Restaurants lose waiting hours to carrying plates between kitchen and table. Owners of small and mid-size places want a compact delivery robot that takes dishes out, brings empties back and recharges itself at its own dock. They buy through catering-equipment dealers, who fit it in an afternoon and do repairs on site with hand tools.

It works among guests, on tile and carpet, where chairs move daily, aisles are narrow and floors get wet. Staff load it from any open side and give orders at the robot, standing. It is wiped down every night. Touching a foot or a chair leg must stop it even if its software has hung. No live contact may be exposed when robot and dock are apart.

The maker assembles service robots by hand. The volume pays for moulds, but not for progressive press tools.

| Need | Target or limit |
|---|---|
| Volume | 3,000 a year |
| Load levels | three: 5 kg on each of the upper two, 10 kg on the lowest |
| Plate lying flat on each level | 260 mm |
| Clear height over each level | at least 200 mm |
| Footprint | at most 430 mm wide, 520 mm deep |
| Height | at most 1,250 mm |
| Turning on the spot | within 650 mm |
| Mass, robot and dock | at most 40 kg |
| Speed with dishes | 0.8 m/s |
| Ramp, fully loaded | 5° |
| Stopping from 0.8 m/s, level dry floor | within 0.5 m |
| Running time at 35 W mean draw | 11 h |
| Battery voltage | 25.9 V, as the dealers' service kit |
| Spill kept out of the works, level floor | 0.2 l on any level |
| Dock, depth from the wall | at most 165 mm |
| Dock supply | 100 to 240 V, CEE 7/7 socket |
| Works cost | at most €3,000 |

The designer's answer:

**What the aisle and the load ask for**

The robot may weigh about 34 kg and carries 20 kg, so I size the drive for 54 kg. On a 5° ramp the slope pulls with 54 × 9.81 × sin 5° = 46 N. Pulling away at 0.3 m/s² adds 16 N, and rolling resistance at 2 % adds 11 N. That makes 73 N.

A rectangular body at the footprint limit sweeps √(430² + 520²) = 675 mm, which is over the 650 mm allowed. I therefore make the plan an oval that turns about its middle.

**One column instead of four posts**

Four corner posts would carry the trays with less bending, but they bring back the corners and stand in the way of loading from the side. I use one column at the front, with the trays hanging rearward. The base's lid is the third level. The column bends over at the top, and its overhang carries the ceiling camera, the top light and the stop button.

The mats and the lid floor lie at 280, 585 and 832 mm. The undersides above them are at 558, 805 and 1,180 mm, so the clear heights are 278, 220 and 348 mm. The column's bend sets the height of the overhang: 120 mm lower, it would leave less than 200 mm within about 60 mm of the column. As drawn, the bend is at 1,034 mm over the top mat's front edge, which leaves 1,034 − 832 = 202 mm.

The screen leans back 43° from upright at 1,160 mm. An eye 1.6 m up and 0.6 m away sees it 7° off square.

**Keeping weight on the driven tyres**

The simple layout is four swivel casters mounted straight on the body, with two spring-loaded drive wheels. On wet tile, at a friction of 0.3, the slope and the pull-away need (46 + 16) / 0.3 = 207 N on the tyres. That is 62 % of the empty robot's weight but only 39 % of the loaded one's, so grip and braking fall off as dishes go on.

I use rockers instead. Each has a drive wheel 55 mm ahead of its pivot and a caster behind, whose wheel trails to 101 mm. The tyre gets 101/156 = 65 % of the pivot's load, whatever that load is. If the weight acts 15 mm behind the axles, the pivots take 135/175 = 77 %, so the tyres carry about half. In reverse the casters swing round and the share drops to about 43 %.

The body could rear up on those pivots, so a preloaded spring stands under each rocker's tip, 100 mm ahead of the pivot. It gives 42 N as fitted and 59 N after 13 mm. The pair resists rearing with 2 × 42 × 0.1 = 8.4 N m. A cap holds each spring seat 0.5 mm clear of the rocker, so the springs take nothing off the tyres on a level floor.

**Wheels without a gearbox**

Each wheel needs 73 × 0.07 / 2 = 2.6 N m on the ramp, and 109 rpm at 0.8 m/s. A geared motor would need its own axle, bearings and coupling. A 140 mm hub motor gives 3 N m rated, 8 N m peak and 163 rpm in one bought unit, which also serves the cost limit.

A loaded tyre presses with about 132 N, 35 mm from the rocker's face. Counting the axle only as a 12 mm tube with a 6 mm bore, that is 4,620 / 159 = 29 MPa.

**The frame that carries the trays**

With an estimated 2 kg of tray and 5 kg of dishes on each, the column sees 2 × 70 N × 0.196 m = 27 N m. Two aluminium tubes, 30 × 25 × 4 mm, share it at about 7 MPa, counted at a screw hole. Their bending alone lets the top tray's rear edge sink by about 1 mm. Two spring pins per joint on each side set the trays level, and the M6 bolts only clamp.

Laser-cut 5 mm steel beams reach out under each tray. The column's foot runs rearward along the deck, so the trays' load falls between its two rows of bolts.

**Which parts earn a tool**

The chassis holds pivots, caster wells, battery rails and 28 upright screw places. One aluminium die casting replaces a large weldment and its jigs. The rockers are thicker, so they are gravity die-cast in A356 and then milled.

The skins are injection moulded, mostly 3 mm thick, with 1° of draft. Only the lid, the chin and the dock housing need a slide, each for one hole. The mouldings round the battery and the power board are V0 grade.

The frame stays sawn tube and laser-cut sheet, because progressive press tools are ruled out. The cost limit also makes the two trays identical, so one set of moulds makes both.

**Power and charging**

Eleven hours at 35 W is 385 Wh. A pack with six cells in parallel holds 404 Wh and falls short once it has lost 5 %. I take eight: 25.9 V × 20.8 Ah = 539 Wh. The pack lies low between the wheels.

Two strips at the rear meet two sprung contacts on the dock. Diodes keep the strips dead. The dock's contacts stay dead until the upper one is pushed in and closes a switch. A finger can do that too, and with this switch alone both would be live at 29.4 V. So a relay on the dock's board stands in series. A reed switch between the contacts feeds its coil, and closes only for the magnet between the robot's strips.

Reed switch and magnet are 37.5 mm apart when the strips just touch the contacts. The pair closes within 36 mm, so the robot must push the contacts in by 1.5 mm. It is open again from 45 mm, when the strips stand 45 − 37.5 = 7.5 mm off, too close to let a finger in.

**Finding the way, and stopping**

Chairs move but ceilings don't, so an upward camera reads labels overhead. A lidar in the base and three stereo cameras watch for obstacles.

The stop button, both zones of the bumper switch and a 0.2 s watchdog each drop a latching relay without software. The driver then brakes at 1.3 m/s².

**Leads that move**

Only the motor leads flex at every bump. Each 5 mm lead runs in a free bow between the battery and the rocker, then through a plug to a slack loop, so the plug can follow the wheel out from below. The tray, light and head leads run up inside the column.

**Building and mending it**

- The chassis gets its springs, rockers and casters, then the shelf with its electronics, the battery and the deck.
- The column and tray frames follow, then the skins, with the wheels last, from below.
- A 140 mm tyre drops through a 146 mm opening once two clamp screws are out.
- The battery slides out rearward after five shell screws and two strap screws.

**Check against the brief**

- **Load levels:** with the loads at the trays' rear edges, the uprights hold at 7 × 368 / 196 = 13 MPa, of about 170 for 6063-T6. A tray beam that takes a whole 70 N there holds at 70 × 319 / 141 = 158 MPa in its notch, of 355 for S355; the column's foot, the tray mouldings and the lid with 10 kg are to be tested.
- **Plate:** met for 260 mm; the smallest flat floor, the lid's, is about 292 mm across.
- **Clear height:** met as drawn, 202 mm at the least, under the column's bend at the top mat's front edge. The bend is so steep there that an error of 0.5 mm fore or aft takes up the 2 mm, so it must rise by a few millimetres before release.
- **Footprint:** met, 384 of 430 mm wide and about 469 of 520 mm deep.
- **Height:** met, 1,231 of 1,250 mm.
- **Turning:** met, about 520 of 650 mm, set by the head's corners.
- **Mass:** met as drawn, 36.6 of 40 kg; the brakes, the wider stance and any ballast have 3.4 kg left between them.
- **Speed:** met except down ramps, where it is held to 0.4 m/s, which the buyer has yet to agree to; the motors reach 1.2 m/s.
- **Ramp:** met on torque on a hard floor, 2.6 of 3 N m rated; carpet is to be tested. So is grip: the empty robot may need a friction of 0.46 to start at a ramp's foot. At 0.3 on wet tile it would spin there, so weaker rocker springs must be worked out against rearing.
- **Stopping:** 0.8² / (2 × 1.3) = 0.25 m, or 0.41 m after a software hang; to be tested.
- **Running time:** met by calculation, 15 h from a new pack at 35 W; the mean draw, brake coils included, is to be tested.
- **Battery voltage:** met, 25.9 V.
- **Spill:** the trays have a 9.5 mm upstand and a foam strip round the column; the lid relies on its foam strip. Both are to be tested.
- **Dock:** met, 146 of 165 mm deep, with the supply and plug asked for.
- **Contact stop:** the circuit works without the computer's software; the push that the bumper needs is to be tested.
- **Dead contacts:** met; a finger that pushes in the upper dock contact closes only one of the two switches in series, and the other needs the robot's magnet. The magnet's reach beside the dock's steel guide pins is to be tested.
- **Wiping and wet floors:** the mats lift out; the mouldings' resistance to cleaner, and the seams' and motors' to water, are to be tested.
- **Fitting and repair:** wheels and battery come out with hex keys; an afternoon's fitting is to be timed at a dealer's.
- **Works cost:** not costed; parts, hand assembly and the tools' share at 3,000 a year must be added up against the €3,000 before release.

These are the weak spots:

- There is no mechanical brake, so with the power off the wheels roll free, and the robot mustn't be left on a ramp. Each hub motor needs a spring-applied brake with a hand release, good for 2.4 N m, half as much again as the slope's 46 × 0.07 / 2 = 1.6 N m. A maker must be found who fits it inside the 44 mm wheel, with coils that draw under 539 / 11 − 35 = 14 W together.
- On wet tile the tyres may hold only about 1.15 m/s², so stopping on a wet downhill ramp takes over a metre. Down ramps the computer therefore keeps it to 0.4 m/s, which needs 0.4² / (2 × (1.15 − 0.86)) = 0.28 m, or 0.36 m after a software hang. With a quarter less grip it wouldn't stop at all, so the tyres must first prove their hold on a wet ramp.
- About 30 N m tips the empty robot sideways, which is a 24 N push at the top; a head 120 mm lower would take 27 N. It could fall on a child: wheels and casters must move out by the 23 mm a side that the width limit leaves, and push tests must show if it needs ballast too. The model below has neither the brakes nor the wider stance yet, nor the weaker springs and the higher bend named in the check, nor the shift of head or bumper named next; all of them hold up its release.
- The head overhangs the bumper by 13 mm, so walls are left to the sensors. It must move back, or the front bumper forward, by more than that before release.
- The motor lead's bow has little room beside the battery, so its length must be held.

design.py (build123d, millimetres) builds the pieces and their assembly, and ends with product, the parts list, where each made piece names the folder of its shop programs. Its other words: bodies: what moves as one, the first standing still; joins: how the copies of a body hold; joints: a tree, each at 0 in the pose drawn; holds_by: the pair that keeps a setting, or hand, or load; stops: copies that meet at the end of a range; followers: pushed along until they touch; rolls: how it runs on the floor; springs: their two ends; cables: drawn only; order: each copy with the way it comes from, and how far; show: about six seconds of the product at work; along: threaded on before the wire is fixed; flexes: a piece that bends as the hinge; in_place: wound, tied or threaded where it sits; carries: the load of its use; yearly: how many are made in a year; spec: the ratings, loads, sizes and flows of such a product; drives: what moves each axis; tools: tool points with their payload. Part 1 of 4:

FILE: design.py
"""Three-level restaurant delivery robot with its charging dock. It drives toward +Y."""

import math
from functools import cache
from itertools import accumulate

from build123d import *


X, Y, Z = Vector(1, 0, 0), Vector(0, 1, 0), Vector(0, 0, 1)
SIDES = (-1, 1)
UP, DOWN = (Align.CENTER, Align.CENTER, Align.MIN), (Align.CENTER, Align.CENTER, Align.MAX)
WALL = 3
DRAFT = 1
BOSS_DRAFT = 0.6
SEAM = 0.3
CLINCH = {4: (5.4, 7.9, 2), 6: (8.7, 11, 4)}  # self-clinching nuts: hole, body, height

FLOOR_Z, FLOOR_T = 25, 4  # of the chassis

# Base: height, half width, rear length and fullness, front length and fullness
SKIRT_Z, CREASE_Z, BELT_Z, FLARE_Z = 48, 256, 266, 412
BASE_ROWS = [(SKIRT_Z, 188.5, 225, 2.9, 225, 2.2), (96, 190, 225, 2.9, 225, 2.2), (108, 189, 222, 2.9, 224, 2.2),
             (132, 186, 213, 2.75, 222, 2.2), (160, 186, 211, 2.7, 220, 2.2), (222, 188.5, 211.5, 2.7, 217, 2.2),
             (CREASE_Z, 190, 212, 2.7, 216, 2.2), (BELT_Z, 189, 210, 2.7, 215, 2.2), (340, 189, 210, 2.7, 211, 2.2),
             (FLARE_Z + 20, 189, 210, 2.7, 208, 2.2)]
# The seam between white and black rises from the belt line to the column: half width, height
FLARE = [(0, 428), (70, 426), (92, FLARE_Z), (101, 388), (118, 341), (140, 299), (158, 277), (171, 268), (182, BELT_Z), (200, BELT_Z)]
# Lid: inset from the seam and height above it, over the rim and down to the floor
LID_PROFILE = [(0.3, 0.6), (1.2, 8), (2.5, 16), (4.4, 24), (7.5, 31), (12.5, 36.3), (19, 38), (24.5, 36), (28.5, 30), (31.5, 22.5), (36, 16.3), (43, 14)]
LID_Z, LID_RAMP = BELT_Z + LID_PROFILE[-1][1], 42
# The lid's shoulder screws drop into keyholes in the deck; it slides forward, and the rear shell's top screw locks it by its tab.
LID_BOSS_X, LID_BOSS_YS, LID_SLIDE = 116, (-106, 84), 12
LID_BOSSES = [(s * LID_BOSS_X, y) for y in LID_BOSS_YS for s in SIDES]
# Each boss has a foot that lands on the deck at both sides of its keyhole; the keyhole's chamfers lead the screw's head in and under.
LID_FOOT, KEYHOLE_D, KEYHOLE_CHAMFER = 22, 11.5, 1
KEYHOLES = [(x, y - LID_SLIDE) for x, y in LID_BOSSES]
LID_SHOULDER, INSERT_SUNK, LID_TAB_T, LID_TAB_TIP, CLIP_T = 10, 1.3, 1.8, 8, 0.6
TONGUE_ZS = (80, 160, 250)  # they line up the two shells
# The shells' screws, by the seats under their heads: one above the flap, and two in each rear corner, square to the wall
SEAT_T, WELL_D, SCREW_HOLE_D, CORNER_TURN = 2.5, 8.6, 4.5, 57
TOP_SEAT, UPPER_SEAT, LOWER_SEAT = (0, -199, 245), (149.5, -152, 212), (154.5, -157, 80)
SKIRT_SEAT = (30, 215.5, 62)  # front shell
BUMPER_PLAN = (192, 228, 228, 2.9, 2.2)
# The bumper ends under the shells, so that a foot or a chair leg pushes its lip onto the switch. The head overhangs it: walls are left to lidar and cameras.
BUMPER_TOP, BUMPER_SQUEEZE, BUMPER_GAP = SKIRT_Z - 1, 0.6, 1
BUMPER_OUTSIDE = [(9, 22), (3.5, 25), (0.8, 32), (0, BUMPER_TOP)]
# Its heel is moulded small and stretched over the chassis, so the section alone sets the gap to the switch
BUMPER_INSIDE = [(10.3, FLOOR_Z), (10.2, 28), (4.8, 29.5), (3.6, 33), (2.9, BUMPER_TOP + 2)]
BUMPER_FLANGE = 16
BUMPER_SCREWS = [(0, -201), (0, 201), *((s * x, y) for x, y in ((161, -122), (132, 112)) for s in SIDES)]

# Service recess and charging strips in the rear shell
FLAP_W, FLAP_H, FLAP_R, FLAP_Z = 112, 56, 25, 194
FLAP_Y, FLAP_CROWN, FLAP_BACK = -211.3, 480, -207.7
RECESS_Y = -201.6
TAB_W, TAB_T, TAB_SLIDE, TAB_Z = 64, 1.5, 18, FLAP_Z + FLAP_H / 2 - 3
TAB_PINS = [(x, FLAP_Z + z) for z, row in ((21, (-26, -16, -7, 7, 16, 26)), (10, (-27, -20, -12, 12, 20, 27))) for x in row]
CATCH_Z, POWER_X, JACK_X, USB_Z = FLAP_Z + 9, 32, -32, FLAP_Z - 20
JACK_SCREWS = [(s * 11.5, s * 9) for s in SIDES]
USB_PITCH, USB_POCKET, USB_SUNK = 30, (40, 12), 0.6
BADGE, BADGE_Z, BADGE_DEPTH = (110, 20), 133, 0.6
STRIP_ZS, STRIP_L, STRIP_W, STRIP_T, STRIP_Y, STUD_PITCH = (61, 87), 96, 12, 2, -221.5, 60
CARRIER_Y, CARRIER_PITCH = -212, 116
CARRIER_Z = sum(STRIP_ZS) / 2

# Front of the base
SLOT_Z, SLOT_H, SLOT_W = 193, 30, 296
LIDAR_Y, LIDAR_PITCH = 178, 46
LINER_Y, LINER_X = 132, 80
EYE_AT, EYE_TURN, EYE_Z, EYE_PITCH = (65, 176), 25, 134, 44
FASCIA_W, FASCIA_H, FASCIA_Y, FASCIA_CROWN = 224, 38, 217.5, 190
SPEAKER_X, SPEAKER_Y, SPEAKER_Z, SPEAKER_PITCH = 127, 143, 122, 62

# Chassis and running gear
RIM_Z, RIB_Z, PAD_Z = 44, 42, 31
CHASSIS_PLAN = (182, 218, 218, 2.9, 2.2)
WHEEL_D, WHEEL_W, WHEEL_X = 140, 44, 124
# A wheel is changed from below: the clamp's screws, the clamp, the axle and its lead pass through a bay beside the wheel's opening.
WHEEL_OPENING, AXLE_BAY_X, AXLE_BAY_W = WHEEL_D + 6, 76, 46
MOTOR_PLUG_X, MOTOR_PLUG_Y, MOTOR_PLUG_Z, MOTOR_PLUG_L, MOTOR_LOOP_Z = 110, -35, 128, 36, 184
# The motor's lead starts to bend in the axle's flared mouth, and bows between battery and arm and out over the arm to its plug
LEAD_SUNK, LEAD_X, BOW_Y, BOW_ZS = 4, 73, -32, (88, 114)
AXLE_Z, AXLE_D, AXLE_FLATS = WHEEL_D / 2, 15, 12
# Each arm is a rocker: a drive wheel ahead of its pivot, a caster behind it. The body rests on the two pivots and the two front casters,
# so the tyres carry half of the weight whatever the load. A preloaded spring under each arm's tip keeps the body from rearing on the pivots:
# its seat rests against the cap, just clear of the arm, so it takes no weight off the tyre on a level floor.
# It is soft enough for the empty robot's weight to press the tyre into a dip or the foot of a ramp.
ARM_X, ARM_W, ARM_SWING = 98, 26, 7
PIVOT_Y, PIVOT_Z, PIN_D, BUSH_D, LUG_GAP, LUG_T = -55, 52, 10, 12, 28.4, 6.5
LUG_TOP, LUG_CUT_Z, PIN_GRIP, CASTER_BOSS_Z, BUMPER_BOSS_Z = PIVOT_Z + 11, PIVOT_Z - 15, 41.6, 80, 35
CLAMP_PITCH, CLAMP_T, CLAMP_TAP, CLAMP_DRILL = 28, 8, 14, 18
CLAMP_Z = 0.3 - AXLE_FLATS / 2
ROD_Y, ROD_D, ROD_TOP, ROD_BOSS_D = 45, 10, 95, 24
TIP_Z, TIP_T, TIP_GAP, TIP_RISE = 10, 8, 0.5, 14  # the tip's top over the axle, its thickness, its gap to the spring seat, and its way to the upper buffer
SPRING_D, SPRING_WIRE, SPRING_FREE, SPRING_COILS = 30, 2, 70, 5.5  # 42 N as fitted, 59 N at the buffer
SLEEVE_D, SEAT_FLANGE_T, SEAT_HUB_L = 13, 3.5, 16
BUFFER_D, BUFFER_BORE, BUFFER_L, CAP_T = 22, SLEEVE_D - 0.3, 24, 4
SPRING_Z, SEAT_Z = FLOOR_Z + FLOOR_T, AXLE_Z + TIP_Z - TIP_T - TIP_GAP
SPRING_L = SEAT_Z - SEAT_FLANGE_T - SPRING_Z
SEAT_TRAVEL = SEAT_Z - SEAT_FLANGE_T - BUFFER_L - PAD_Z
REAR_CASTERS, FRONT_CASTERS = ([(s * x, y) for s in SIDES] for x, y in ((ARM_X, -136), (72, 140)))
CASTERS = REAR_CASTERS + FRONT_CASTERS
CASTER_H, CASTER_D, CASTER_TRAIL, CASTER_PITCH, WELL_R, WELL_TAPER, CASTER_OPENING = 68, 50, 20, 38, 35, 18.5, 97
CASTER_SCREWS = [(x + i * CASTER_PITCH / 2, y + j * CASTER_PITCH / 2) for x, y in CASTERS for i in SIDES for j in SIDES]
POSTS, POST_D = [(s * 150, y) for y in (-103, 98) for s in SIDES], 16
SHELF_POSTS, SHELF_POST_D = [(s * 76, -194) for s in SIDES], 12
# The battery lies on two rails between two straps. With the rear shell and the rear strap off, it slides out.
BATTERY, BATTERY_Y, BATTERY_Z, RAIL_X = (134, 216, 54), -72, 58, 45.5
PAD_SIZE, PAD_R, PAD_T, PAD_FITTED = (30, 30), 3, 5, 3.6
STRAP_T, STRAP_W, STRAP_Z, STRAP_PITCH, STRAP_FOOT = 2, 70, 37, 48, 12

# Shelf, deck and electronics
SHELF_Z, SHELF_T = 116, 2
SHELF_TOP = SHELF_Z + SHELF_T
DRIVER_Y, DRIVER_PITCH = 74, (140, 70)
BOARD_Y, BOARD_SIZE, BOARD_PITCH, BOARD_T, STANDOFF_L = -100, (164, 112), (152, 100), 1.6, 10
BOARD_HOLES = [(i * BOARD_PITCH[0] / 2, j * BOARD_PITCH[1] / 2) for j in SIDES for i in (-1, 0, 1)]
BOARD_Z, FUSE_AT = SHELF_Z + STANDOFF_L, (35, -38)
# What comes off in service is plugged along the rear edge. Only the three light plugs are alike.
BOARD_SOCKETS = {"bumper": (-64, -49), "battery data": (-52, -49), "jack": (-35, -48), "strips": (-15, -48), "button": (13, -48), "battery": (50, -42),
                 "light 1": (-66, 50), "light 2": (-58, 50), "light 3": (-50, 50), "stop": (-37, 50), "head": (-19, 50), "signals": (-19, 39),
                 "computer": (18, 49), "windings": (19, 37), "brake": (37, 50), "drive": (58, 48)}
DRIVER_SIZE = (128, 97, 31)
DRIVER_SOCKETS = {"drive": (52, 23), "bus": (-12, 23), "left motor": (-25, 12), "right motor": (25, 12), "brake": (35, 23), "windings": (12, 23)}
# The computer's ports, row by row from the bottom
COMPUTER_SIZE, PORT_PITCH, PORT_Z, PLUG_L = (96, 90, 46), (18, 13), 10, 36
PORTS = ["power", "signals", "driver", "speakers", "service", "eye 1", "eye 2", "lidar", "label", "spare", "detector 1", "detector 2", "detector 3", "brow", "head"]
USB_A, RJ45, KEYED = (12.5, 5.1), (11.9, 8.4), (14, 6)
DECK_Z, DECK_T = SLOT_Z + SLOT_H / 2, 8
DECK_TOP = DECK_Z + DECK_T
REAR_LUGS, LUGS = ([(s * x, y) for s in SIDES] for x, y in ((100, -176), (104, 168)))
COMPUTER_AT, COMPUTER_PITCH = (112, -39), (80, 102)
TIE_X, TIE_YS, TIE_TOP, TIE_HOLE_D = 100, (45, 64), 257, 5  # a tie keeps the computer's leads off the lid's keyhole
FOOT_BOLTS = [(s * 34, y) for y in (-50, 108) for s in SIDES]
GROMMETS, GROMMET_D = [(s * 76, 84) for s in SIDES], 32

# Column: its seam rises straight, then bends rearward along a cubic curve (t from 0 to 1)
COLUMN_Y, COLUMN_FOOT_Z = 184, 285
BEND = [(COLUMN_Y, 965), (COLUMN_Y, 1095), (130, 1208), (-28, 1209)]  # high enough to leave 200 over the top mat's front edge
BEND_RATE = 3 * (BEND[1][1] - BEND[0][1])
# t, half width, depth and fullness of the white front, depth and fullness of the black rear
COLUMN_ROWS = [(-2, 92, 24, 1.85, 34, 2.5), (0.05, 92, 24, 1.85, 34, 2.5), (0.3, 92, 17, 2.1, 33, 2.5), (0.55, 91, 10.5, 2.8, 29, 2.6),
               (0.75, 90, 9, 3.6, 20, 2.8), (1, 90, 8.5, 4, 13, 3)]
CAP_T0, CHIN_T0, NOSE_L = 0.62, 0.55, 52
TURRET_Y, TURRET_Z, TURRET_D, TURRET_BLEND = 25, 1223, 80, 5
POD_Y, POD_Z, STOP_Z = -29, 1180, 1196
CHIN_SCREWS = [(s * x, y, z) for x, y, z in ((64, -2, 1201), (60, 92, 1174)) for s in SIDES]
WING_SCREWS = [(s * 48, 50, 1194) for s in SIDES]
TUBE_X, TUBE_Y, TUBE_W, TUBE_H, TUBE_WALL, TUBE_Z0, TUBE_Z1 = 37, 175.5, 30, 25, 4, 223, 1012
TUBE_OUT, TUBE_REAR, TUBE_FRONT = TUBE_X + TUBE_W / 2, TUBE_Y - TUBE_H / 2, TUBE_Y + TUBE_H / 2
FRAME_T, BEAM_T, NECK_T = 3, 5, 5
# Two spring pins a side set the column plumb and each tray level; the bolts only clamp.
DOWEL_D, DOWEL_L, FOOT_PIN_ZS, EAR_PIN_ZS = 5, 10, (236, 314), (-28, 40)
FOOT_BOLT_ZS, COVER_SCREW_ZS, NECK_BOLT_ZS = (250, 300), (470, 900), (960, 998)
NECK_Z = WING_SCREWS[0][2]
NECK_TOP = NECK_Z + NECK_T
CAP_SCREWS = [(i * 28, TURRET_Y + j * 28) for j in SIDES for i in SIDES]
BROW_Z, BROW_Y, BROW_TILT, BROW_SCREW_ZS = 1015, 201.5, 35, (976, 992)

# Trays: heights are those of the floor under the mat
TRAY_ZS = (583, 830)
TRAY_PLAN = (191.5, 192, 204, 2.42, 2.5)
TRAY_PROFILE = [(17, 0), (13, 1.2), (8.5, 8.6), (6.5, 10), (3.8, 10), (2, 8.6), (1.4, 6.2), (6, 6.2), (11, -1.5), (16, -WALL)]
PAN_PROFILE = [(0, 6), (0.3, 3), (1, 0), (2.2, -2.6), (4.2, -5.2), (9, -9), (15, -12.7), (22, -16.6), (30, -20.3), (38, -23), (46, -24.5), (55, -25)]
PAN_Z = PAN_PROFILE[-1][1]
FRAME_Z, FRAME_REAR, EAR_BOLT_ZS = -19, -130, (-16, 28)
TRAY_SCREWS = [(s * x, y) for x, y in ((38, 112), (38, -110), (118, 0)) for s in SIDES]
CLAMSHELL_X, CLAMSHELL_ZS = 68, (320, *(z - 11 for z in TRAY_ZS), 939)
MAT_T, MAT_INSET = 2, 17
NOTCH_GAP, NOTCH_FLARE, SEAL_GAP, SEAL_T, SEAL_W, UPSTAND_Z = 0.4, 18, 2, 3, 6, 9.5  # an upstand and a foam strip keep spills out of the column
TRAY_LIGHT_Y, CHIN_LIGHT_Y = 20, 35
LIGHT_SIZE, LIGHT_PITCH, LIGHT_RISE, DETECTOR_Y, DETECTOR_PITCH = (60, 16), 52, 5, 22, 48

# Head: built with its glass on Z = 0
HEAD_AT, HEAD_TILT, HEAD_W, HEAD_H, HEAD_N = (0, 175, 1160), 47, 298, 199, 3.3
HEAD = Location(HEAD_AT, (-HEAD_TILT, 0, 0)) * Rot(0, 0, 180)
HEAD_PROFILE = [(0, -7), (0.5, -11), (2.5, -15), (6, -18.5), (11, -21.3), (17, -23.2), (24, -24.4), (32, -25)]
HEAD_SCREWS = [(s * 97, y) for y in (-80, 80) for s in SIDES]
STALK_Y, STALK_SIZE, STALK_R, STALK_Z, STALK_DRAFT = -25, (120, 68), 16, -56, 1.5
STALK_SCREWS = [(s * 30, y) for y in (-26, -2) for s in SIDES]
GLASS_INSET, GLASS_T, GLASS_GAP, TAPE_T = 5.5, 1.5, 0.8, 0.8  # the glass floats on a closed frame of foam tape, which seals the head
DISPLAY = (228.6, 143)  # slim 10.1 inch panel
DISPLAY_OPENING, OPENING_R = tuple(size + 1.2 for size in DISPLAY), 1
TABLET_Y, TABLET_PITCH, TABLET_Z = 20, (140, 56), -17

# Dock: built lying on its back, its base toward +X
DOCK_L, DOCK_W, DOCK_TOP_H, DOCK_BASE_H, DOCK_R, DOCK_FOOT = 305, 220, 102, 118, 20, 8.5
DOCK = Location((-10, 24, TRAY_ZS[1] + MAT_T + DOCK_FOOT), (0, 0, 4))
BAY, BAY_Z, DOCK_BLEND = (250, 100), 66, 2
SOLES = [(6, 1.5), (92, 3)]  # place and height of the rubber feet that level the drafted base
BOSS_X, BOSS, BOSS_Z, BLADE_Z, BLADE_L, BLADE_W = DOCK_L / 2 + 1.4 - CARRIER_Z, (68, 88), 106, 136.5, 78, 11
# Each blade is sprung by itself, and guided at its slot and 80 further in. Together they push with 4 to 6 N, less than it takes to roll the robot.
FLANGE_Z, PLUNGER_TRAVEL, BOSS_SCREW_Y = 46, 8, 57
GUIDE_D, GUIDE_L, GUIDE_Z, GUIDE_TOP, STEM_Z, LEG_Y = 8, 80, 22, 41, 86, -21.5
DOCK_SPRING_D, DOCK_SPRING_WIRE, DOCK_SPRING_FREE, DOCK_SPRING_COILS = 10, 0.6, 63, 18
BLADES = [CARRIER_Z - z for z in STRIP_ZS]
DOCK_TOWERS = [(x, s * 97, z) for x, z in ((-120, 80), (0, 87), (120, 93)) for s in SIDES]
INDICATOR, INDICATOR_Z, CORD_Y = (80, 16), 52, -78
CORD_Z, GRIP_X, GRIP_PITCH, GRIP_GAP, GRIP_T = 8, -138, 18, 5, 3  # the clamp pinches the 6 mm cord
CHARGER_AT, CHARGER_PITCH = (-58, -10), (150, 46)
DOCK_BOARD_AT, DOCK_BOARD_SIZE, DOCK_BOARD_PITCH, DOCK_BOSS_Z = (-58, 58), (80, 50), (70, 40), 11
SWITCH_X, SWITCH_SIZE, SWITCH_PITCH, SWITCH_TRAVEL = BOSS_X + BLADES[1], (24, 14, 25.5), 34, 9
# The reed switch lies between the blades, and its magnet between the robot's charging strips.
REED_SIZE, REED_MAGNET_SIZE = (7, 30, 6), (40, 8, 8)
DOCK_SOCKETS = {"switch": (10, -9), "charger": (-24, -9), "contacts": (28, 0), "indicator": (-24, 12), "reed": (10, 12)}


def bezier(poles, t):
    weights = ((1 - t) ** 3, 3 * t * (1 - t) ** 2, 3 * t * t * (1 - t), t ** 3)
    return tuple(sum(w * p[k] for w, p in zip(weights, poles)) for k in (0, 1))


def quarter(a, b, n, lean=0):
    """Poles of a quarter oval from (a, 0) to (0, b). n: 2 an ellipse, 4 nearly square. lean: draft at its widest point."""
    k = (8 * 2 ** (-1 / n) - 4) / 3
    return (a, 0), (a - math.tan(math.radians(lean)) * k * abs(b), k * b), (k * a, b), (0, b)


def arch(a, b, n, lean=0):
    """Half an oval from (a, 0) over (0, b) to (-a, 0)."""
    poles = quarter(a, b, n, lean)
    right = [bezier(poles, i / 8) for i in range(9)]
    dx, dy = (3 * (poles[1][k] - poles[0][k]) / 8 for k in (0, 1))
    return Edge.make_spline(right + [(-x, y) for x, y in right[-2::-1]], [(dx, dy), (dx, -dy)], parameters=list(range(17)), scale=False)


def half_oval(plane, a, b, n):
    return plane * Wire([arch(a, b, n, DRAFT), Edge.make_line((-a, 0), (a, 0))])


def oval(plan, inset, z):
    """plan: half width, rear and front length, rear and front fullness."""
    a, rear, front, n_rear, n_front = plan
    return Pos(0, 0, z) * Wire([arch(a - inset, front - inset, n_front), arch(inset - a, inset - rear, n_rear)])


def oval_body(plan, profile, ruled=True):
    return Solid.make_loft([oval(plan, inset, z) for inset, z in profile], ruled)


def inside(profile, wall):
    """The profile of a dish's inner face; it starts 1 above the rim."""
    points = []
    for k, (inset, z) in enumerate(profile[:-1]):
        way = (Vector(profile[k + 1]) - Vector(profile[max(k - 1, 0)])).normalized()
        points.append((inset - wall * way.Y, z + wall * way.X + (k == 0)))
    return points + [(profile[-1][0], profile[-1][1] + wall)]


def row_at(rows, u):
    """The sizes between two rows, on a curve that never overshoots them."""
    rates = [[(q - p) / (b[0] - a[0]) for p, q in zip(a, b)] for a, b in zip(rows, rows[1:])]
    slopes = [rates[0], *([2 * p * q / (p + q) if p * q > 0 else 0 for p, q in zip(a, b)] for a, b in zip(rates, rates[1:])), rates[-1]]
    k = min(max(sum(row[0] <= u for row in rows) - 1, 0), len(rows) - 2)
    h = rows[k + 1][0] - rows[k][0]
    t = (u - rows[k][0]) / h
    return [bezier([(a, 0), (a + h * p / 3, 0), (b - h * q / 3, 0), (b, 0)], t)[0] for a, b, p, q in zip(rows[k], rows[k + 1], slopes[k], slopes[k + 1])][1:]


def steps(start, end, count):
    return [start + (end - start) * k / count for k in range(count + 1)]


def grid(centre, pitch):
    return [(centre[0] + i * pitch[0] / 2, centre[1] + j * pitch[1] / 2) for j in SIDES for i in SIDES]


def facing(point, way):
    """A place whose Z points along way."""
    return Plane(point, x_dir=Y if abs(Vector(way).X) > 0.9 else X, z_dir=way).location


def rear_plane(y):
    """Seen from behind: X to the right, Z up, the normal toward -Y."""
    return Plane.XZ.offset(-y)


def peg(point, way, d, length, draft=BOSS_DRAFT):
    """A boss or a core pin: d across at its tip, and wider along way."""
    if not draft:
        return Solid.make_cylinder(d / 2, length, Plane(point, z_dir=way))
    return Solid.make_cone(d / 2, d / 2 + length * math.tan(math.radians(draft)), length, Plane(point, z_dir=way))


def bore(point, way, d, length):
    return peg(point, way, d, length, 0)


def pilot(point, way, d, length):
    """A cored hole, d across at its mouth."""
    return peg(point, way, d, length, -BOSS_DRAFT)


def pad(plane, width, height, radius, length, draft=DRAFT):
    """A rounded block that starts on the plane and widens along length."""
    ends = []
    for rise in (0, length):
        grow = abs(rise) * math.tan(math.radians(draft))
        with BuildSketch(plane.offset(rise)) as end:
            if radius:
                RectangleRounded(width + 2 * grow, height + 2 * grow, radius + grow)
            else:
                Rectangle(width + 2 * grow, height + 2 * grow)
        ends.append(end.sketch.face().outer_wire())
    return Solid.make_loft(ends, ruled=True)


def level(x, y, z):
    return Plane((x, y, z), x_dir=X, z_dir=Z)


def upright(x, y, z):
    """A plane like the rear face; its normal points to -Y."""
    return Plane((x, y, z), x_dir=X, z_dir=-Y)


def folded(plane, points, thickness):
    """The section of a bent sheet, from its middle line; the inside radius is one thickness."""
    with BuildSketch(plane) as section:
        ways = [(Vector(b) - Vector(a)).normalized() for a, b in zip(points, points[1:])]
        mitres = [(p + q) / (1 + p.dot(q)) for p, q in zip(ways[:1] + ways, ways + ways[-1:])]
        sides = [[Vector(p) + Z.cross(m) * s * thickness / 2 for p, m in zip(points, mitres)] for s in SIDES]
        with BuildLine():
            Polyline(*sides[0], *sides[1][::-1], close=True)
        make_face()
        for k, (p, q) in enumerate(zip(ways, ways[1:]), 1):
            for s, side in zip(SIDES, sides):
                fillet(section.vertices().sort_by_distance(side[k])[0], thickness * (1 if s * p.cross(q).Z > 0 else 2))
    return section.sketch


# ---- Base shells

@cache
def base_body(side, wall=0):
    """The rear (-1) or front (1) half of the base; with wall, the room inside it."""
    past = bool(wall)
    top = BELT_Z if side < 0 else FLARE_Z + 6

    def section(z):
        a, rear, n_rear, front, n_front = row_at(BASE_ROWS, z)
        length, n = (rear, n_rear) if side < 0 else (front, n_front)
        return half_oval(level(0, side * (SEAM / 2 - past), z), a - wall, side * (length - wall + past), n)

    crease = CREASE_Z if side < 0 else top + past
    with BuildPart() as body:
        add(Solid.make_loft([section(z) for z in steps(SKIRT_Z - past, crease, round((crease - SKIRT_Z) / 8))]))
        if side < 0:
            add(Solid.make_loft([section(crease), section(top + past)], ruled=True))
    return body.part


def lug(x, y):
    """An ear on a base shell; it lies on the deck. The front ones are slotted for a limiter."""
    out = math.copysign(1, y)
    with BuildPart() as ear:
        add(pad(upright(x, y - out * 7, DECK_TOP + 1.6), 18, 2.6, 0, -out * 50, BOSS_DRAFT))
        if out > 0:
            with BuildSketch(level(x, y - 5, DECK_TOP)):
                SlotCenterToCenter(10, 6.3, rotation=90)
            extrude(amount=WALL + 1, mode=Mode.SUBTRACT)
    return ear.part


def seats(point, turn):
    """A left and a right shell screw: Z points out of the robot, turn degrees from straight behind, and X is level."""
    (x, y, z), sin, cos = point, math.sin(math.radians(turn)), math.cos(math.radians(turn))
    return [Plane((s * x, y, z), x_dir=(cos, s * sin, 0), z_dir=(s * sin, -cos, 0)) for s in SIDES]


UPPER_SEATS, LOWER_SEATS, SKIRT_SEATS = seats(UPPER_SEAT, CORNER_TURN), seats(LOWER_SEAT, CORNER_TURN), seats(SKIRT_SEAT, 180)


def screw_hole(seat):
    return bore(seat.origin, -seat.z_dir, SCREW_HOLE_D, SEAT_T + 0.5)


def screw_well(seat):
    """The room for a shell screw's head, and its hole."""
    return [peg(seat.origin, seat.z_dir, WELL_D, 30), screw_hole(seat)]


def shell_lug(seat):
    """A tapped lug of the chassis behind a shell screw."""
    rise, thick = 9, 6
    top = seat.origin + Z * rise - seat.z_dir * (SEAT_T + thick / 2 + rise * math.tan(math.radians(DRAFT)))
    return pad(Plane(top, x_dir=seat.x_dir, z_dir=Z), 16, thick, 1, FLOOR_Z + 1 - top.Z)


def corner_dimple(seat, size, sunk=0):
    """The well of a corner screw, or the boss behind it; both run out rearward, along the mould's pull."""
    depth = 10
    ends = []
    for rise, run, height in ((0, 0.4, size), (depth, depth * math.tan(math.radians(CORNER_TURN + 3)), size + 1)):
        with BuildSketch(seat.offset(rise - sunk)) as end, Locations((math.copysign(run / 2, -seat.origin.X), 0)):
            SlotOverall(size + run, height)
        ends.append(end.sketch.face().outer_wire())
    return Solid.make_loft(ends, ruled=True)


def rear_shell_moulding():
    """The rear shell, without the corner screws' holes, which are drilled."""
    recess, scoop = upright(0, RECESS_Y, FLAP_Z), upright(0, RECESS_Y - 5, FLAP_Z - FLAP_H / 2 + 2)
    tongues = [(s * (row_at(BASE_ROWS, z)[0] - WALL - 1.6), z) for z in TONGUE_ZS for s in SIDES]
    with BuildPart() as room:
        add(base_body(-1, WALL))
        add(pad(recess.offset(-WALL), FLAP_W + 6, FLAP_H + 6, FLAP_R + 3, 20), mode=Mode.SUBTRACT)
        add(pad(scoop.offset(-2.5), 38, 29, 14, 20), mode=Mode.SUBTRACT)
        add([peg((JACK_X + x, RECESS_Y + 8, FLAP_Z + z), -Y, 5, 7) for x, z in JACK_SCREWS], mode=Mode.SUBTRACT)
        add(peg((0, RECESS_Y + 11, CATCH_Z), -Y, 10, 10), mode=Mode.SUBTRACT)
        add([peg((s * CARRIER_PITCH / 2, CARRIER_Y, CARRIER_Z), -Y, 6.5, 15) for s in SIDES], mode=Mode.SUBTRACT)
        add([lug(x, y) for x, y in REAR_LUGS], mode=Mode.SUBTRACT)
        add([corner_dimple(seat, WELL_D + 4, SEAT_T + 0.3) for seat in UPPER_SEATS + LOWER_SEATS], mode=Mode.SUBTRACT)
        add([shell_lug(seat) for seat in LOWER_SEATS] + [pad(seat.offset(-SEAT_T), 16, 16, 0, -1, 0) for seat in UPPER_SEATS])
        add(peg(upright(*TOP_SEAT).offset(-SEAT_T).origin, -Y, WELL_D + 4, 20), mode=Mode.SUBTRACT)
        add([pad(upright(x + math.copysign(1, x), 1, z), 4, 2.4, 0, 110, BOSS_DRAFT) for x, z in tongues], mode=Mode.SUBTRACT)
    with BuildPart() as badge:
        add(pad(upright(0, RECESS_Y, BADGE_Z), *BADGE, 5, 20))
        add(base_body(-1, BADGE_DEPTH), mode=Mode.SUBTRACT)
    with BuildPart() as shell:
        add(base_body(-1))
        add(pad(recess, FLAP_W + 0.6, FLAP_H + 0.6, FLAP_R + 0.3, 20), mode=Mode.SUBTRACT)
        add(pad(scoop, 33, 24, 11.5, 20), mode=Mode.SUBTRACT)
        add([badge.part, *screw_well(upright(*TOP_SEAT)), *(corner_dimple(seat, WELL_D) for seat in UPPER_SEATS + LOWER_SEATS)], mode=Mode.SUBTRACT)
        add(room.part, mode=Mode.SUBTRACT)
        add([pad(upright(x, 6, z), 1.6, 2.1, 0, 7, BOSS_DRAFT) for x, z in tongues])
        with BuildSketch(recess):
            with Locations((POWER_X, 0)):
                Circle(22.3 / 2)
            with Locations((JACK_X, 0)):
                Circle(8.2)
            with Locations((0, USB_Z - FLAP_Z)):
                Rectangle(14, 7)  # USB-A receptacle
                with GridLocations(USB_PITCH, 0, 2, 1):
                    Circle(1.7)
            with Locations((0, TAB_Z - FLAP_Z)):
                Rectangle(TAB_W + 0.4, TAB_T + 0.2)
        extrude(amount=-WALL, mode=Mode.SUBTRACT)
        add(pad(upright(0, RECESS_Y + USB_SUNK, USB_Z), *USB_POCKET, USB_POCKET[1] / 2 - 0.5, 1, 10), mode=Mode.SUBTRACT)
        add([pilot((JACK_X + x, RECESS_Y, FLAP_Z + z), Y, 1.75, 8) for x, z in JACK_SCREWS], mode=Mode.SUBTRACT)
        add(pilot((0, RECESS_Y, CATCH_Z), Y, 4.4, 11), mode=Mode.SUBTRACT)
        add([pad(upright(0, STRIP_Y + 8, z), STRIP_L + 4.4, STRIP_W + 4.4, STRIP_W / 2 + 2, 12) for z in STRIP_ZS], mode=Mode.SUBTRACT)
        add([pilot((s * CARRIER_PITCH / 2, CARRIER_Y, CARRIER_Z), -Y, 2.3, 8) for s in SIDES], mode=Mode.SUBTRACT)
    return shell.part


def make_rear_shell():
    with BuildPart() as shell:
        add(rear_shell_moulding())
        add([screw_hole(seat) for seat in UPPER_SEATS + LOWER_SEATS], mode=Mode.SUBTRACT)
    return shell.part


def fascia_block(y, grow):
    """What lies outside the fascia's curve at y, within its outline."""
    with BuildPart() as block:
        add(pad(upright(0, 160, EYE_Z), FASCIA_W + 2 * grow, FASCIA_H + 2 * grow, FASCIA_H / 2 - 1 + grow, -80))
        add(bore((0, FASCIA_Y - FASCIA_CROWN, EYE_Z - 50), Z, 2 * (FASCIA_CROWN + y - FASCIA_Y), 100), mode=Mode.SUBTRACT)
    return block.part


def make_front_shell():
    speaker_bosses = [(s * SPEAKER_X, SPEAKER_Y, SPEAKER_Z + t * SPEAKER_PITCH / 2) for s in SIDES for t in SIDES]
    column_bosses = [(s * CLAMSHELL_X, COLUMN_Y + SEAM / 2, CLAMSHELL_ZS[0]) for s in SIDES]
    with BuildPart() as room:
        add(base_body(1, WALL))
        add(fascia_block(FASCIA_Y - 2.5, 2.5), mode=Mode.SUBTRACT)
        add([peg(p, Y, 7, 60) for p in speaker_bosses + column_bosses], mode=Mode.SUBTRACT)
        add([lug(x, y) for x, y in LUGS], mode=Mode.SUBTRACT)
        add([peg(seat.offset(-SEAT_T - 0.3).origin, Y, WELL_D + 4, 20) for seat in SKIRT_SEATS], mode=Mode.SUBTRACT)
        add([shell_lug(seat) for seat in SKIRT_SEATS])
    with BuildPart() as shell:
        add(base_body(1))
        add(fascia_block(FASCIA_Y, 0), mode=Mode.SUBTRACT)
        add(room.part, mode=Mode.SUBTRACT)
        with BuildSketch(rear_plane(-10)):
            with BuildLine():
                edge = [(x, row_at(FLARE, x + 1.5 * math.sin(k * math.pi / 18))[0]) for k, x in enumerate(steps(FLARE[2][0], FLARE[-2][0], 18))]
                for s in SIDES:
                    Spline([(s * x, z) for x, z in edge])
                    Polyline((s * edge[-1][0], BELT_Z), (s * 200, BELT_Z), (s * 200, 450), (0, 450))
                Line(edge[0], (-edge[0][0], FLARE_Z))
            make_face()
            with Locations((0, SLOT_Z)):
                RectangleRounded(SLOT_W, SLOT_H, 10)  # lidar slot
            with Locations([(s * EYE_AT[0] * 1.15, EYE_Z) for s in SIDES]):
                RectangleRounded(58, 20, 6)  # camera openings
            with Locations([(s * SPEAKER_X, SPEAKER_Z) for s in SIDES]), GridLocations(0, 7, 1, 6):
                SlotOverall(20, 3)  # speaker grille
        extrude(amount=-250, mode=Mode.SUBTRACT)
        add([pilot(p, Y, 2.8, 21 if p[2] > SPEAKER_Z else 29) for p in speaker_bosses] + [pilot(p, Y, 2.8, 13) for p in column_bosses], mode=Mode.SUBTRACT)
        add([cut for seat in SKIRT_SEATS for cut in screw_well(seat)], mode=Mode.SUBTRACT)
    return shell.part


def make_fascia():
    """The dark window of the two low cameras."""
    with BuildPart() as fascia:
        add(fascia_block(FASCIA_Y, -SEAM))
        add(bore((0, FASCIA_Y - FASCIA_CROWN, EYE_Z - 50), Z, 2 * (FASCIA_CROWN + 2), 100), mode=Mode.INTERSECT)
    return fascia.part


def column_notch(z0, z1, gap, draft=BOSS_DRAFT):
    """The room that the column takes in the lid or a tray: gap round it at z1, and more by draft toward z0."""
    _, a, _, _, depth, n = COLUMN_ROWS[0]
    sections = []
    for z in (z0, z1):
        grow = gap + abs(z1 - z) * math.tan(math.radians(draft))
        mouth = [(-a - grow, 0), (-a - grow - NOTCH_FLARE, 80), (a + grow + NOTCH_FLARE, 80), (a + grow, 0)]
        sections.append(level(0, COLUMN_Y, z) * Wire([arch(a + grow, -depth - grow, n, DRAFT), *Wire.make_polygon(mouth, close=False).edges()]))
    return Solid.make_loft(sections, ruled=True)


def lid_rings():
    """Points of the lid's upper face, ring by ring from the seam to the floor. Its rim rises with the seam."""
    def point(u, inset, down=0):
        a, _, _, front, n_front = row_at(BASE_ROWS, BELT_Z)
        z = BELT_Z if u > 1 else row_at(FLARE, bezier(quarter(a, front, n_front, DRAFT), 1 - u)[0])[0]
        a, rear, n_rear, front, n_front = row_at(BASE_ROWS, z + (BELT_Z - z) * down)
        tuck = math.tanh((z - BELT_Z) / 12) * (1 - down)
        inset += (WALL + 0.2) * tuck
        ahead = quarter(a - inset, front - inset - LID_RAMP * down ** 1.6, n_front + (n_rear - n_front) * down, DRAFT / 2)
        poles = quarter(a - inset, inset - rear, n_rear, DRAFT / 2) if u > 1 else ahead
        return Vector(*bezier(poles, abs(1 - u)), z + 2 * math.tanh((z - BELT_Z) / 1.5) * (1 - tuck ** 4) * (1 - down))

    fine = steps(0, 2, 600)
    run = [0, *accumulate((point(v, 0) - point(u, 0)).length for u, v in zip(fine, fine[1:]))]
    stations = [fine[min(range(len(fine)), key=lambda k: abs(run[k] - s))] for s in steps(0, run[-1], 32)]
    (top_inset, top), low = max(LID_PROFILE, key=lambda p: p[1]), LID_PROFILE[-1][1]
    profile = [(k, *p) for k, p in enumerate(LID_PROFILE)]
    rings = []
    for inset, height in (row_at(profile, k) for k in steps(0, len(profile) - 1, 22)):
        right = []
        for u in stations:
            seam = point(u, 0).Z
            rise = (seam - BELT_Z) / (FLARE[0][1] - BELT_Z)
            down = (top - height) / (top - low) * (inset > top_inset)
            p = point(u, inset, down)
            right.append(Vector(p.X, p.Y, seam + height * (1 - rise / 2) - (seam - BELT_Z - low * rise / 2) * down ** 1.5))
        rings.append(right + [Vector(-p.X, p.Y, p.Z) for p in right[-2:0:-1]])
    return rings


@cache
def lid_skin():
    upper = lid_rings()
    lower = []
    for j, ring in enumerate(upper[:-1]):
        normals = [(ring[(i + 1) % len(ring)] - ring[i - 1]).cross(upper[j + 1][i] - upper[max(j - 1, 0)][i]) for i in range(len(ring))]
        lower.append([p + n.normalized() * WALL for p, n in zip(ring, normals)])
    lower.append([p - Z * WALL for p in upper[-1]])
    faces, rims = [], []
    for rings in (upper, lower):
        wires = [Wire([Edge.make_spline(r, periodic=True, parameters=list(range(len(r) + 1)))]) for r in rings]
        faces += [Shell.make_loft(wires[a:b + 1]).face() for a, b in ((0, 12), (12, 15), (15, 18), (18, 22))] + [Face(wires[-1])]
        rims.append(wires[0].edge())
    return Solid(Shell([*faces, Face.make_surface_from_curves(*rims)])).fix()


LID_NOTCH = (BELT_Z - 10, FLARE[0][1] + 20)
LID_TAB = upright(*TOP_SEAT).offset(-SEAT_T - CLIP_T - LID_TAB_T / 2)


def lid_moulding():
    """The lid, without the hole in its tab, which a slide forms."""
    under, seat, (_, tab_y, tab_z) = LID_Z - WALL, DECK_TOP + INSERT_SUNK, LID_TAB.origin
    crest = BELT_Z + max(z for _, z in LID_PROFILE) - 2.7
    with BuildPart() as lid:
        add(lid_skin())
        add(column_notch(*LID_NOTCH, NOTCH_GAP), mode=Mode.SUBTRACT)
        add([peg((x, y, DECK_TOP), Z, 10, under + 1.5 - DECK_TOP) for x, y in LID_BOSSES])
        add([pad(level(x, y, DECK_TOP), LID_FOOT, 1.2, 0, under + 1.5 - DECK_TOP, BOSS_DRAFT) for x, y in LID_BOSSES])
        for y, half in zip(steps(*LID_BOSS_YS, 3), (LID_BOSS_X, 135, 135, LID_BOSS_X)):
            add(pad(level(0, y, under - 10), 2 * half, 1.6, 0, 11, BOSS_DRAFT))
        for s in SIDES:
            add(pad(level(s * 70, -20, under - 9), 1.6, 250, 0, 10, BOSS_DRAFT))
            add(pad(level(s * 9, tab_y + 4, tab_z), 1.2, 8, 0, crest - tab_z, BOSS_DRAFT))
        add(pad(level(0, tab_y, tab_z - LID_TAB_TIP), 22, LID_TAB_T - 0.2, 0, crest - tab_z + LID_TAB_TIP, BOSS_DRAFT))
        add([bore((x, y, DECK_TOP), Z, 6.3, INSERT_SUNK) for x, y in LID_BOSSES] + [bore((x, y, seat), Z, 6, 9) for x, y in LID_BOSSES], mode=Mode.SUBTRACT)
        add([pilot((x, y, seat + 9), Z, 5.8, under - seat - 9) for x, y in LID_BOSSES], mode=Mode.SUBTRACT)
    return lid.part


def lid_tab_hole(length=5):
    return bore(LID_TAB.offset(-2).origin, -Y, 5, length)


def make_lid():
    with BuildPart() as lid:
        add(lid_moulding())
        add(lid_tab_hole(), mode=Mode.SUBTRACT)
    return lid.part


def make_clip_nut():
    """A spring clip with an M4 barrel; it grips the lid's tab, whose middle is at Z = 0."""
    leg, heel = (LID_TAB_T + CLIP_T) / 2, -LID_TAB_TIP - 1
    with BuildPart() as nut:
        extrude(folded(Plane.YZ, [(6, leg), (heel, leg), (heel, -leg), (6, -leg)], CLIP_T), amount=6, both=True)
        add(bore((0, 0, -leg), -Z, 6.4, 4))
        add([bore((0, 0, 0), Z, 5, 3), bore((0, 0, 0), -Z, 4, 6)], mode=Mode.SUBTRACT)
    return nut.part


def make_lid_seal():
    """Stuck along the lid's notch, and drawn a little into the column, which squeezes it."""
    with BuildPart() as seal:
        add(lid_skin())
        add(column_notch(*LID_NOTCH, NOTCH_GAP), mode=Mode.INTERSECT)
        add(column_notch(*LID_NOTCH, -0.5, 0), mode=Mode.SUBTRACT)
        split(bisect_by=rear_plane(COLUMN_Y - 3))
    return seal.part


def make_bumper():
    bottom = BUMPER_OUTSIDE[0][1]
    with BuildPart() as bumper:
        add(oval_body(BUMPER_PLAN, BUMPER_OUTSIDE))
        add(oval_body(BUMPER_PLAN, BUMPER_INSIDE), mode=Mode.SUBTRACT)
        add(pad(level(0, GATE_Y, FLOOR_Z), GATE_PAD + 4, 9, 0, 6), mode=Mode.SUBTRACT)
        with BuildSketch(Plane.XY.offset(bottom)):
            add(Face(oval(BUMPER_PLAN, BUMPER_FLANGE, 0)))
            for x, y in BUMPER_SCREWS:
                with Locations(Location((x, y), math.degrees(math.atan2(y, x))) * Pos(12, 0)):
                    SlotCenterToCenter(24, 18, mode=Mode.SUBTRACT)
            with Locations(BUMPER_SCREWS):
                Circle(3)
        extrude(amount=FLOOR_Z - bottom, mode=Mode.SUBTRACT)
    return bumper.part


# ---- Column casing

def column_plane(t):
    """Square to the column's seam: Y points out through the white front, Z along the column."""
    if t <= 0:
        return level(0, COLUMN_Y, BEND[0][1] + t * BEND_RATE)
    here, ahead = Vector(0, *bezier(BEND, t)), Vector(0, *bezier(BEND, t + 1e-4))
    return Plane(here, x_dir=X, z_dir=ahead - here)


def column_t(z):
    return (z - BEND[0][1]) / BEND_RATE


def column_section(t, side, wall, half=None, share=1):
    a, front, n_front, rear, n_rear = row_at(COLUMN_ROWS, t)
    depth, n = (front, n_front) if side > 0 else (rear, n_rear)
    plane, past = column_plane(t), 2 if wall else 1
    plane = plane.shift_origin(plane.origin - plane.y_dir * side * past)
    return half_oval(plane, half or a - wall, side * ((depth - wall) * share + past), n)


def column_body(side, t0, t1, wall=0):
    """The white (1) or black (-1) half of the column from t0 to t1; with wall, its room. Both reach past the seam."""
    past = 0.003 * bool(wall)
    return Solid.make_loft([column_section(t, side, wall) for t in steps(t0 - past, t1 + past, round((t1 - t0) * 24))])


def overhang_body(side, t0, wall=0):
    """The same from t0 on to the overhang's rounded nose."""
    tip = BEND[-1][0] + wall
    t_at = lambda y: min(steps(0.8, 1, 2000), key=lambda t: abs(bezier(BEND, t)[0] - y))
    nose = [bezier(quarter(COLUMN_ROWS[-1][1] - wall, NOSE_L - wall, 2.7), s) for s in steps(0, 0.86, 10)]
    sections = [column_section(t, side, wall) for t in steps(t0 - 0.003 * bool(wall), t_at(tip + NOSE_L - wall), 10)[:-1]]
    for half, out in nose:
        left = NOSE_L - wall - out
        sections.append(column_section(t_at(tip + left), side, wall, half, math.sqrt(1 - max(1 - left / (9 - wall), 0) ** 2)))
    return Solid.make_loft(sections)


def beyond_seam(side):
    """All that the white (1) or the black (-1) casing leaves to the other."""
    with BuildPart() as room:
        with BuildSketch(Plane.YZ):
            with BuildLine():
                poles = [(y + side * SEAM / 2, z + side * SEAM / 2) for y, z in BEND]
                Bezier(poles)
                low, far = (poles[0][0], 200), (-60, poles[-1][1])
                Polyline(poles[-1], far, *([(-60, 200)] if side > 0 else [(-60, 1300), (300, 1300), (300, 200)]), low, poles[0])
            make_face()
        extrude(amount=120, both=True)
    return room.part


COVER_SPAN = (column_t(FLARE_Z + SEAM), CAP_T0)


def stalk(wall):
    """The head's stalk, in the head's frame; with wall, its room."""
    return pad(level(0, STALK_Y, STALK_Z + wall), *(size - 2 * wall for size in STALK_SIZE), STALK_R - wall, HEAD_PROFILE[-1][1] - STALK_Z + 1, STALK_DRAFT)


def make_front_cover():
    tube_bosses = [(s * TUBE_X, TUBE_FRONT, z) for z in COVER_SCREW_ZS for s in SIDES]
    shell_bosses = [(s * CLAMSHELL_X, COLUMN_Y, z) for z in CLAMSHELL_ZS[1:] for s in SIDES]
    brow = upright(0, BROW_Y, BROW_Z)
    with BuildPart() as room:
        add(column_body(1, *COVER_SPAN, WALL))
        add([peg(p, Y, 8.5, 30) for p in tube_bosses] + [peg(p, Y, 7, 30) for p in shell_bosses], mode=Mode.SUBTRACT)
        add(pad(brow.offset(5), 78, 31, 8.5, -20), mode=Mode.SUBTRACT)
    with BuildPart() as cover:
        add(column_body(1, *COVER_SPAN))
        add(pad(brow.offset(2.5), 72.4, 26.4, 6.2, -20), mode=Mode.SUBTRACT)
        add(room.part, mode=Mode.SUBTRACT)
        add(beyond_seam(1), mode=Mode.SUBTRACT)
        add(pad(brow.offset(6), 62, 18, 3, -6), mode=Mode.SUBTRACT)  # depth camera
        add(HEAD * stalk(-SEAL_GAP), mode=Mode.SUBTRACT)
        add([pilot(p, Y, 3.3, 14.5) for p in tube_bosses] + [pilot(p, Y, 2.8, 11.8) for p in shell_bosses], mode=Mode.SUBTRACT)
    return cover.part


def make_stalk_seal():
    """Stuck round the front cover's window, and drawn at its free thickness; the stalk squeezes it by a third."""
    with BuildPart() as seal:
        add(column_body(1, *COVER_SPAN))
        add(HEAD * stalk(-SEAL_GAP), mode=Mode.INTERSECT)
        add([column_body(1, *COVER_SPAN, WALL), HEAD * stalk(SEAL_T - SEAL_GAP)], mode=Mode.SUBTRACT)
    return seal.part


def make_brow_window():
    with BuildPart() as window:
        with BuildSketch():
            RectangleRounded(72, 26, 6)
        extrude(amount=2)
    return window.part

def make_rear_cover():
    span = (column_t(COLUMN_FOOT_Z), CHIN_T0)
    seats = [(s * CLAMSHELL_X, COLUMN_Y - 2.5, z) for z in CLAMSHELL_ZS for s in SIDES]
    with BuildPart() as room:
        add(column_body(-1, *span, WALL))
        add([peg((x, COLUMN_Y - SEAM, z), -Y, 11.5, 40) for x, _, z in seats], mode=Mode.SUBTRACT)
    with BuildPart() as cover:
        add(column_body(-1, *span))
        add([peg(p, -Y, 7.4, 40) for p in seats], mode=Mode.SUBTRACT)
        add(room.part, mode=Mode.SUBTRACT)
        add(beyond_seam(-1), mode=Mode.SUBTRACT)
        add([peg((x, COLUMN_Y + SEAM / 2, z), -Y, 7, 1) for x, _, z in seats])
        add([bore(p, Y, 3.9, 3) for p in seats], mode=Mode.SUBTRACT)
        add([pad(upright(0, 170, z + (FRAME_Z - WALL) / 2), 2 * (TUBE_OUT + BEAM_T) + 2, 2 - WALL - FRAME_Z, 1, 30) for z in TRAY_ZS], mode=Mode.SUBTRACT)
    return cover.part


def make_cap():
    turret = lambda wall: peg((0, TURRET_Y, TURRET_Z - 1.6 * wall), -Z, TURRET_D + 5 - 1.2 * wall, 30 - wall, 14)
    with BuildPart() as room:
        add(overhang_body(1, CAP_T0 + 0.001, WALL))
        add(turret(WALL))
        fillet(room.edges(Select.LAST).sort_by(SortBy.LENGTH)[-1], TURRET_BLEND)
        add([peg(p, Z, 7, 30) for p in CHIN_SCREWS], mode=Mode.SUBTRACT)
    with BuildPart() as cap:
        add(overhang_body(1, CAP_T0 + 0.001))
        add(turret(0))
        fillet(cap.edges(Select.LAST).sort_by(SortBy.LENGTH)[-1], TURRET_BLEND)
        add(room.part, mode=Mode.SUBTRACT)
        add(beyond_seam(1), mode=Mode.SUBTRACT)
        add([peg(p, Z, 7, 10) for p in CHIN_SCREWS] + [peg((x, y, NECK_TOP), Z, 6.6, TURRET_Z - 4 - NECK_TOP) for x, y in CAP_SCREWS])
        add(bore((0, TURRET_Y, TURRET_Z - 2), Z, TURRET_D + 0.3, 2), mode=Mode.SUBTRACT)
        add(bore((0, TURRET_Y, TURRET_Z), -Z, TURRET_D - 10, 5), mode=Mode.SUBTRACT)
        add([pilot(p, Z, 2.8, 11) for p in CHIN_SCREWS] + [pilot((x, y, NECK_TOP), Z, 2.8, 19) for x, y in CAP_SCREWS], mode=Mode.SUBTRACT)
    return cap.part


def make_top_window():
    """Passes the label camera's infrared; the lens looks through its dished middle."""
    with BuildPart() as window:
        with BuildSketch(Plane.XZ):
            Polygon((0, -1.5), (19, -1.5), (22, 0), (TURRET_D / 2, 0), (TURRET_D / 2, 2), (21, 2), (18, 0.5), (0, 0.5), align=None)
        revolve(axis=Axis.Z)
    return window.part


def sensor_bosses(y, z):
    """Seats for a light board at y and a plate detector behind it, on a floor whose inner face is at z."""
    light = [(s * LIGHT_PITCH / 2, y, z + LIGHT_RISE) for s in SIDES]
    return light + [(s * DETECTOR_PITCH / 2, y - DETECTOR_Y, z + LIGHT_RISE) for s in SIDES]


def sensor_slots(y, z):
    return [pad(level(0, y, z), 36, 7, 3, -WALL), pad(level(0, y - DETECTOR_Y, z), 36.6, 10.6, 4, -WALL)]


def chin_moulding():
    """The black underside of the overhang, without the hole that a slide forms."""
    def pod(wall):
        ends = [pad(level(0, 19, z), width - 2 * wall, 2 * (19 - POD_Y + more - wall), 16 - wall, 1).faces().sort_by(Axis.Z)[0].outer_wire()
                for z, width, more in ((POD_Z + wall, 70, -0.5), (POD_Z + wall + 34, 108, 0.1))]
        return Solid.make_loft(ends, ruled=True)

    seats, bosses = CHIN_SCREWS + WING_SCREWS, sensor_bosses(CHIN_LIGHT_Y, POD_Z + WALL)
    with BuildPart() as room:
        add(overhang_body(-1, CHIN_T0 + 0.001, WALL))
        add(pod(WALL))
        add([peg(p, -Z, 11.5, 40) for p in seats] + [peg(p, -Z, 5.5, LIGHT_RISE + 1) for p in bosses], mode=Mode.SUBTRACT)
    with BuildPart() as chin:
        add(overhang_body(-1, CHIN_T0 + 0.001))
        add(pod(0))
        add([peg((x, y, z - 2.5), -Z, 7.4, 40) for x, y, z in seats], mode=Mode.SUBTRACT)
        add(room.part, mode=Mode.SUBTRACT)
        add(beyond_seam(-1), mode=Mode.SUBTRACT)
        add([bore(p, -Z, 3.9, 3) for p in seats] + [pilot(p, -Z, 1.75, LIGHT_RISE + 0.5) for p in bosses], mode=Mode.SUBTRACT)
        add(sensor_slots(CHIN_LIGHT_Y, POD_Z + WALL), mode=Mode.SUBTRACT)
    return chin.part


def stop_hole():
    return bore((0, POD_Y + WALL + 1, STOP_Z), -Y, 16.2, 80)


def make_chin():
    with BuildPart() as chin:
        add(chin_moulding())
        add(stop_hole(), mode=Mode.SUBTRACT)
    return chin.part


# ---- Trays

TRAY_NOTCH = (-12, 12)


def make_tray_top():
    with BuildPart() as upstand:
        add(oval_body(TRAY_PLAN, [(15, -1.5), (10.5, -0.5), (5.5, 7.5), (5, UPSTAND_Z)]))
        add(column_notch(*TRAY_NOTCH, SEAL_GAP + WALL, DRAFT), mode=Mode.INTERSECT)
    with BuildPart() as tray:
        add([oval_body(TRAY_PLAN, TRAY_PROFILE), upstand.part])
        add(column_notch(*TRAY_NOTCH, SEAL_GAP), mode=Mode.SUBTRACT)
        boss_z = FRAME_Z + FRAME_T
        add([peg((x, y, boss_z), Z, 7, -boss_z - 1) for x, y in TRAY_SCREWS])
        for y, length in ((-75, 85), (-25, 95), (25, 95), (75, 85)):
            add([pad(level(s * (TUBE_OUT + BEAM_T + 1 + length / 2), y, -12), length, 1.6, 0, 10, BOSS_DRAFT) for s in SIDES])
        add([pilot((x, y, boss_z), Z, 2.8, 12.5) for x, y in TRAY_SCREWS], mode=Mode.SUBTRACT)
    return tray.part


def make_tray_seal():
    """Stuck to the upstand, and drawn at its free thickness."""
    with BuildPart() as seal:
        add(column_notch(*TRAY_NOTCH, SEAL_GAP))
        add(column_notch(*TRAY_NOTCH, SEAL_GAP - SEAL_T), mode=Mode.SUBTRACT)
        add(pad(level(0, 0, UPSTAND_Z), 400, 2 * COLUMN_Y, 0, -SEAL_W, 0), mode=Mode.INTERSECT)
    return seal.part


def make_tray_pan():
    floor = PAN_Z + WALL
    seats = [(x, y, FRAME_Z + FRAME_T * (abs(x) > TUBE_OUT)) for x, y in TRAY_SCREWS]
    bosses = sensor_bosses(TRAY_LIGHT_Y, floor)
    with BuildPart() as pan:
        add(oval_body(TRAY_PLAN, PAN_PROFILE, ruled=False))
        add(oval_body(TRAY_PLAN, inside(PAN_PROFILE, WALL), ruled=False), mode=Mode.SUBTRACT)
        add(column_notch(PAN_Z - 2, 8, NOTCH_GAP), mode=Mode.SUBTRACT)
        add([peg(p, -Z, 12.5, p[2] - floor + 1) for p in seats] + [peg(p, -Z, 5.5, LIGHT_RISE + 1) for p in bosses])
        add([peg((x, y, z - WALL), -Z, 7.4, 10) for x, y, z in seats] + [bore(p, -Z, 3.9, WALL) for p in seats], mode=Mode.SUBTRACT)
        add([pilot(p, -Z, 1.75, LIGHT_RISE + 0.5) for p in bosses] + sensor_slots(TRAY_LIGHT_Y, floor), mode=Mode.SUBTRACT)
    return pan.part


def make_mat():
    gap = SEAL_GAP + WALL + 1
    with BuildPart() as dish:
        add(oval_body(TRAY_PLAN, [(MAT_INSET + 3, MAT_T), (MAT_INSET + 2, MAT_T + 2)]))
        add(column_notch(-1, 5, gap + 2.5, 10), mode=Mode.SUBTRACT)
    with BuildPart() as mat:
        add(oval_body(TRAY_PLAN, [(MAT_INSET, 0), (MAT_INSET - 0.5, MAT_T + 1.5)]))
        add([dish.part, column_notch(-1, 5, gap)], mode=Mode.SUBTRACT)
        with BuildSketch(Plane.XY.offset(MAT_T)):
            for k, y in enumerate(steps(-143, 121, 12)):
                half = (TRAY_PLAN[0] - 32) * (1 - abs(y / (TRAY_PLAN[1] - 24)) ** 2.4) ** (1 / 2.4)
                wave = [(x, y + 7 * (-1) ** k * math.cos(x * math.pi / 75)) for x in steps(-half, half, 14)]
                with BuildLine():
                    near, far = (Spline([(x, v + s * 1.5) for x, v in wave]) for s in SIDES)
                    Line(near @ 0, far @ 0)
                    Line(near @ 1, far @ 1)
                make_face()
        extrude(amount=-0.6, mode=Mode.SUBTRACT)
    return mat.part


def make_diffuser():
    with BuildPart() as diffuser:
        with BuildSketch():
            RectangleRounded(42, 14, 2)
        extrude(amount=2)
    return diffuser.part


# ---- Head

HEAD_PLAN = (HEAD_W / 2, HEAD_H / 2, HEAD_H / 2, HEAD_N, HEAD_N)


def make_head_back():
    joint = HEAD_PROFILE[0][1]
    tablet_bosses = [(x, y, TABLET_Z) for x, y in grid((0, TABLET_Y), TABLET_PITCH)]
    with BuildPart() as room:
        add(oval_body(HEAD_PLAN, inside(HEAD_PROFILE, 2.5), ruled=False))
        add(stalk(2.5))
        add([peg((x, y, joint - 5), -Z, 9.5, 20) for x, y in HEAD_SCREWS] + [peg(p, -Z, 5.5, 8) for p in tablet_bosses], mode=Mode.SUBTRACT)
        add([peg((x, y, STALK_Z + 14), -Z, 8.5, 13) for x, y in STALK_SCREWS], mode=Mode.SUBTRACT)
    with BuildPart() as shell:
        add(oval_body(HEAD_PLAN, HEAD_PROFILE, ruled=False))
        add(stalk(0))
        add([peg((x, y, joint - 7), -Z, 6, 20) for x, y in HEAD_SCREWS], mode=Mode.SUBTRACT)
        add(room.part, mode=Mode.SUBTRACT)
        add([bore((x, y, joint - 5), -Z, 3.3, 2) for x, y in HEAD_SCREWS] + [pilot(p, -Z, 1.75, 6) for p in tablet_bosses], mode=Mode.SUBTRACT)
        add([pilot((x, y, STALK_Z), Z, 3.3, 14) for x, y in STALK_SCREWS], mode=Mode.SUBTRACT)
        add(pad(level(0, -14, STALK_Z + 2.5), 32, 22, 6, -2.5), mode=Mode.SUBTRACT)
    return shell.part
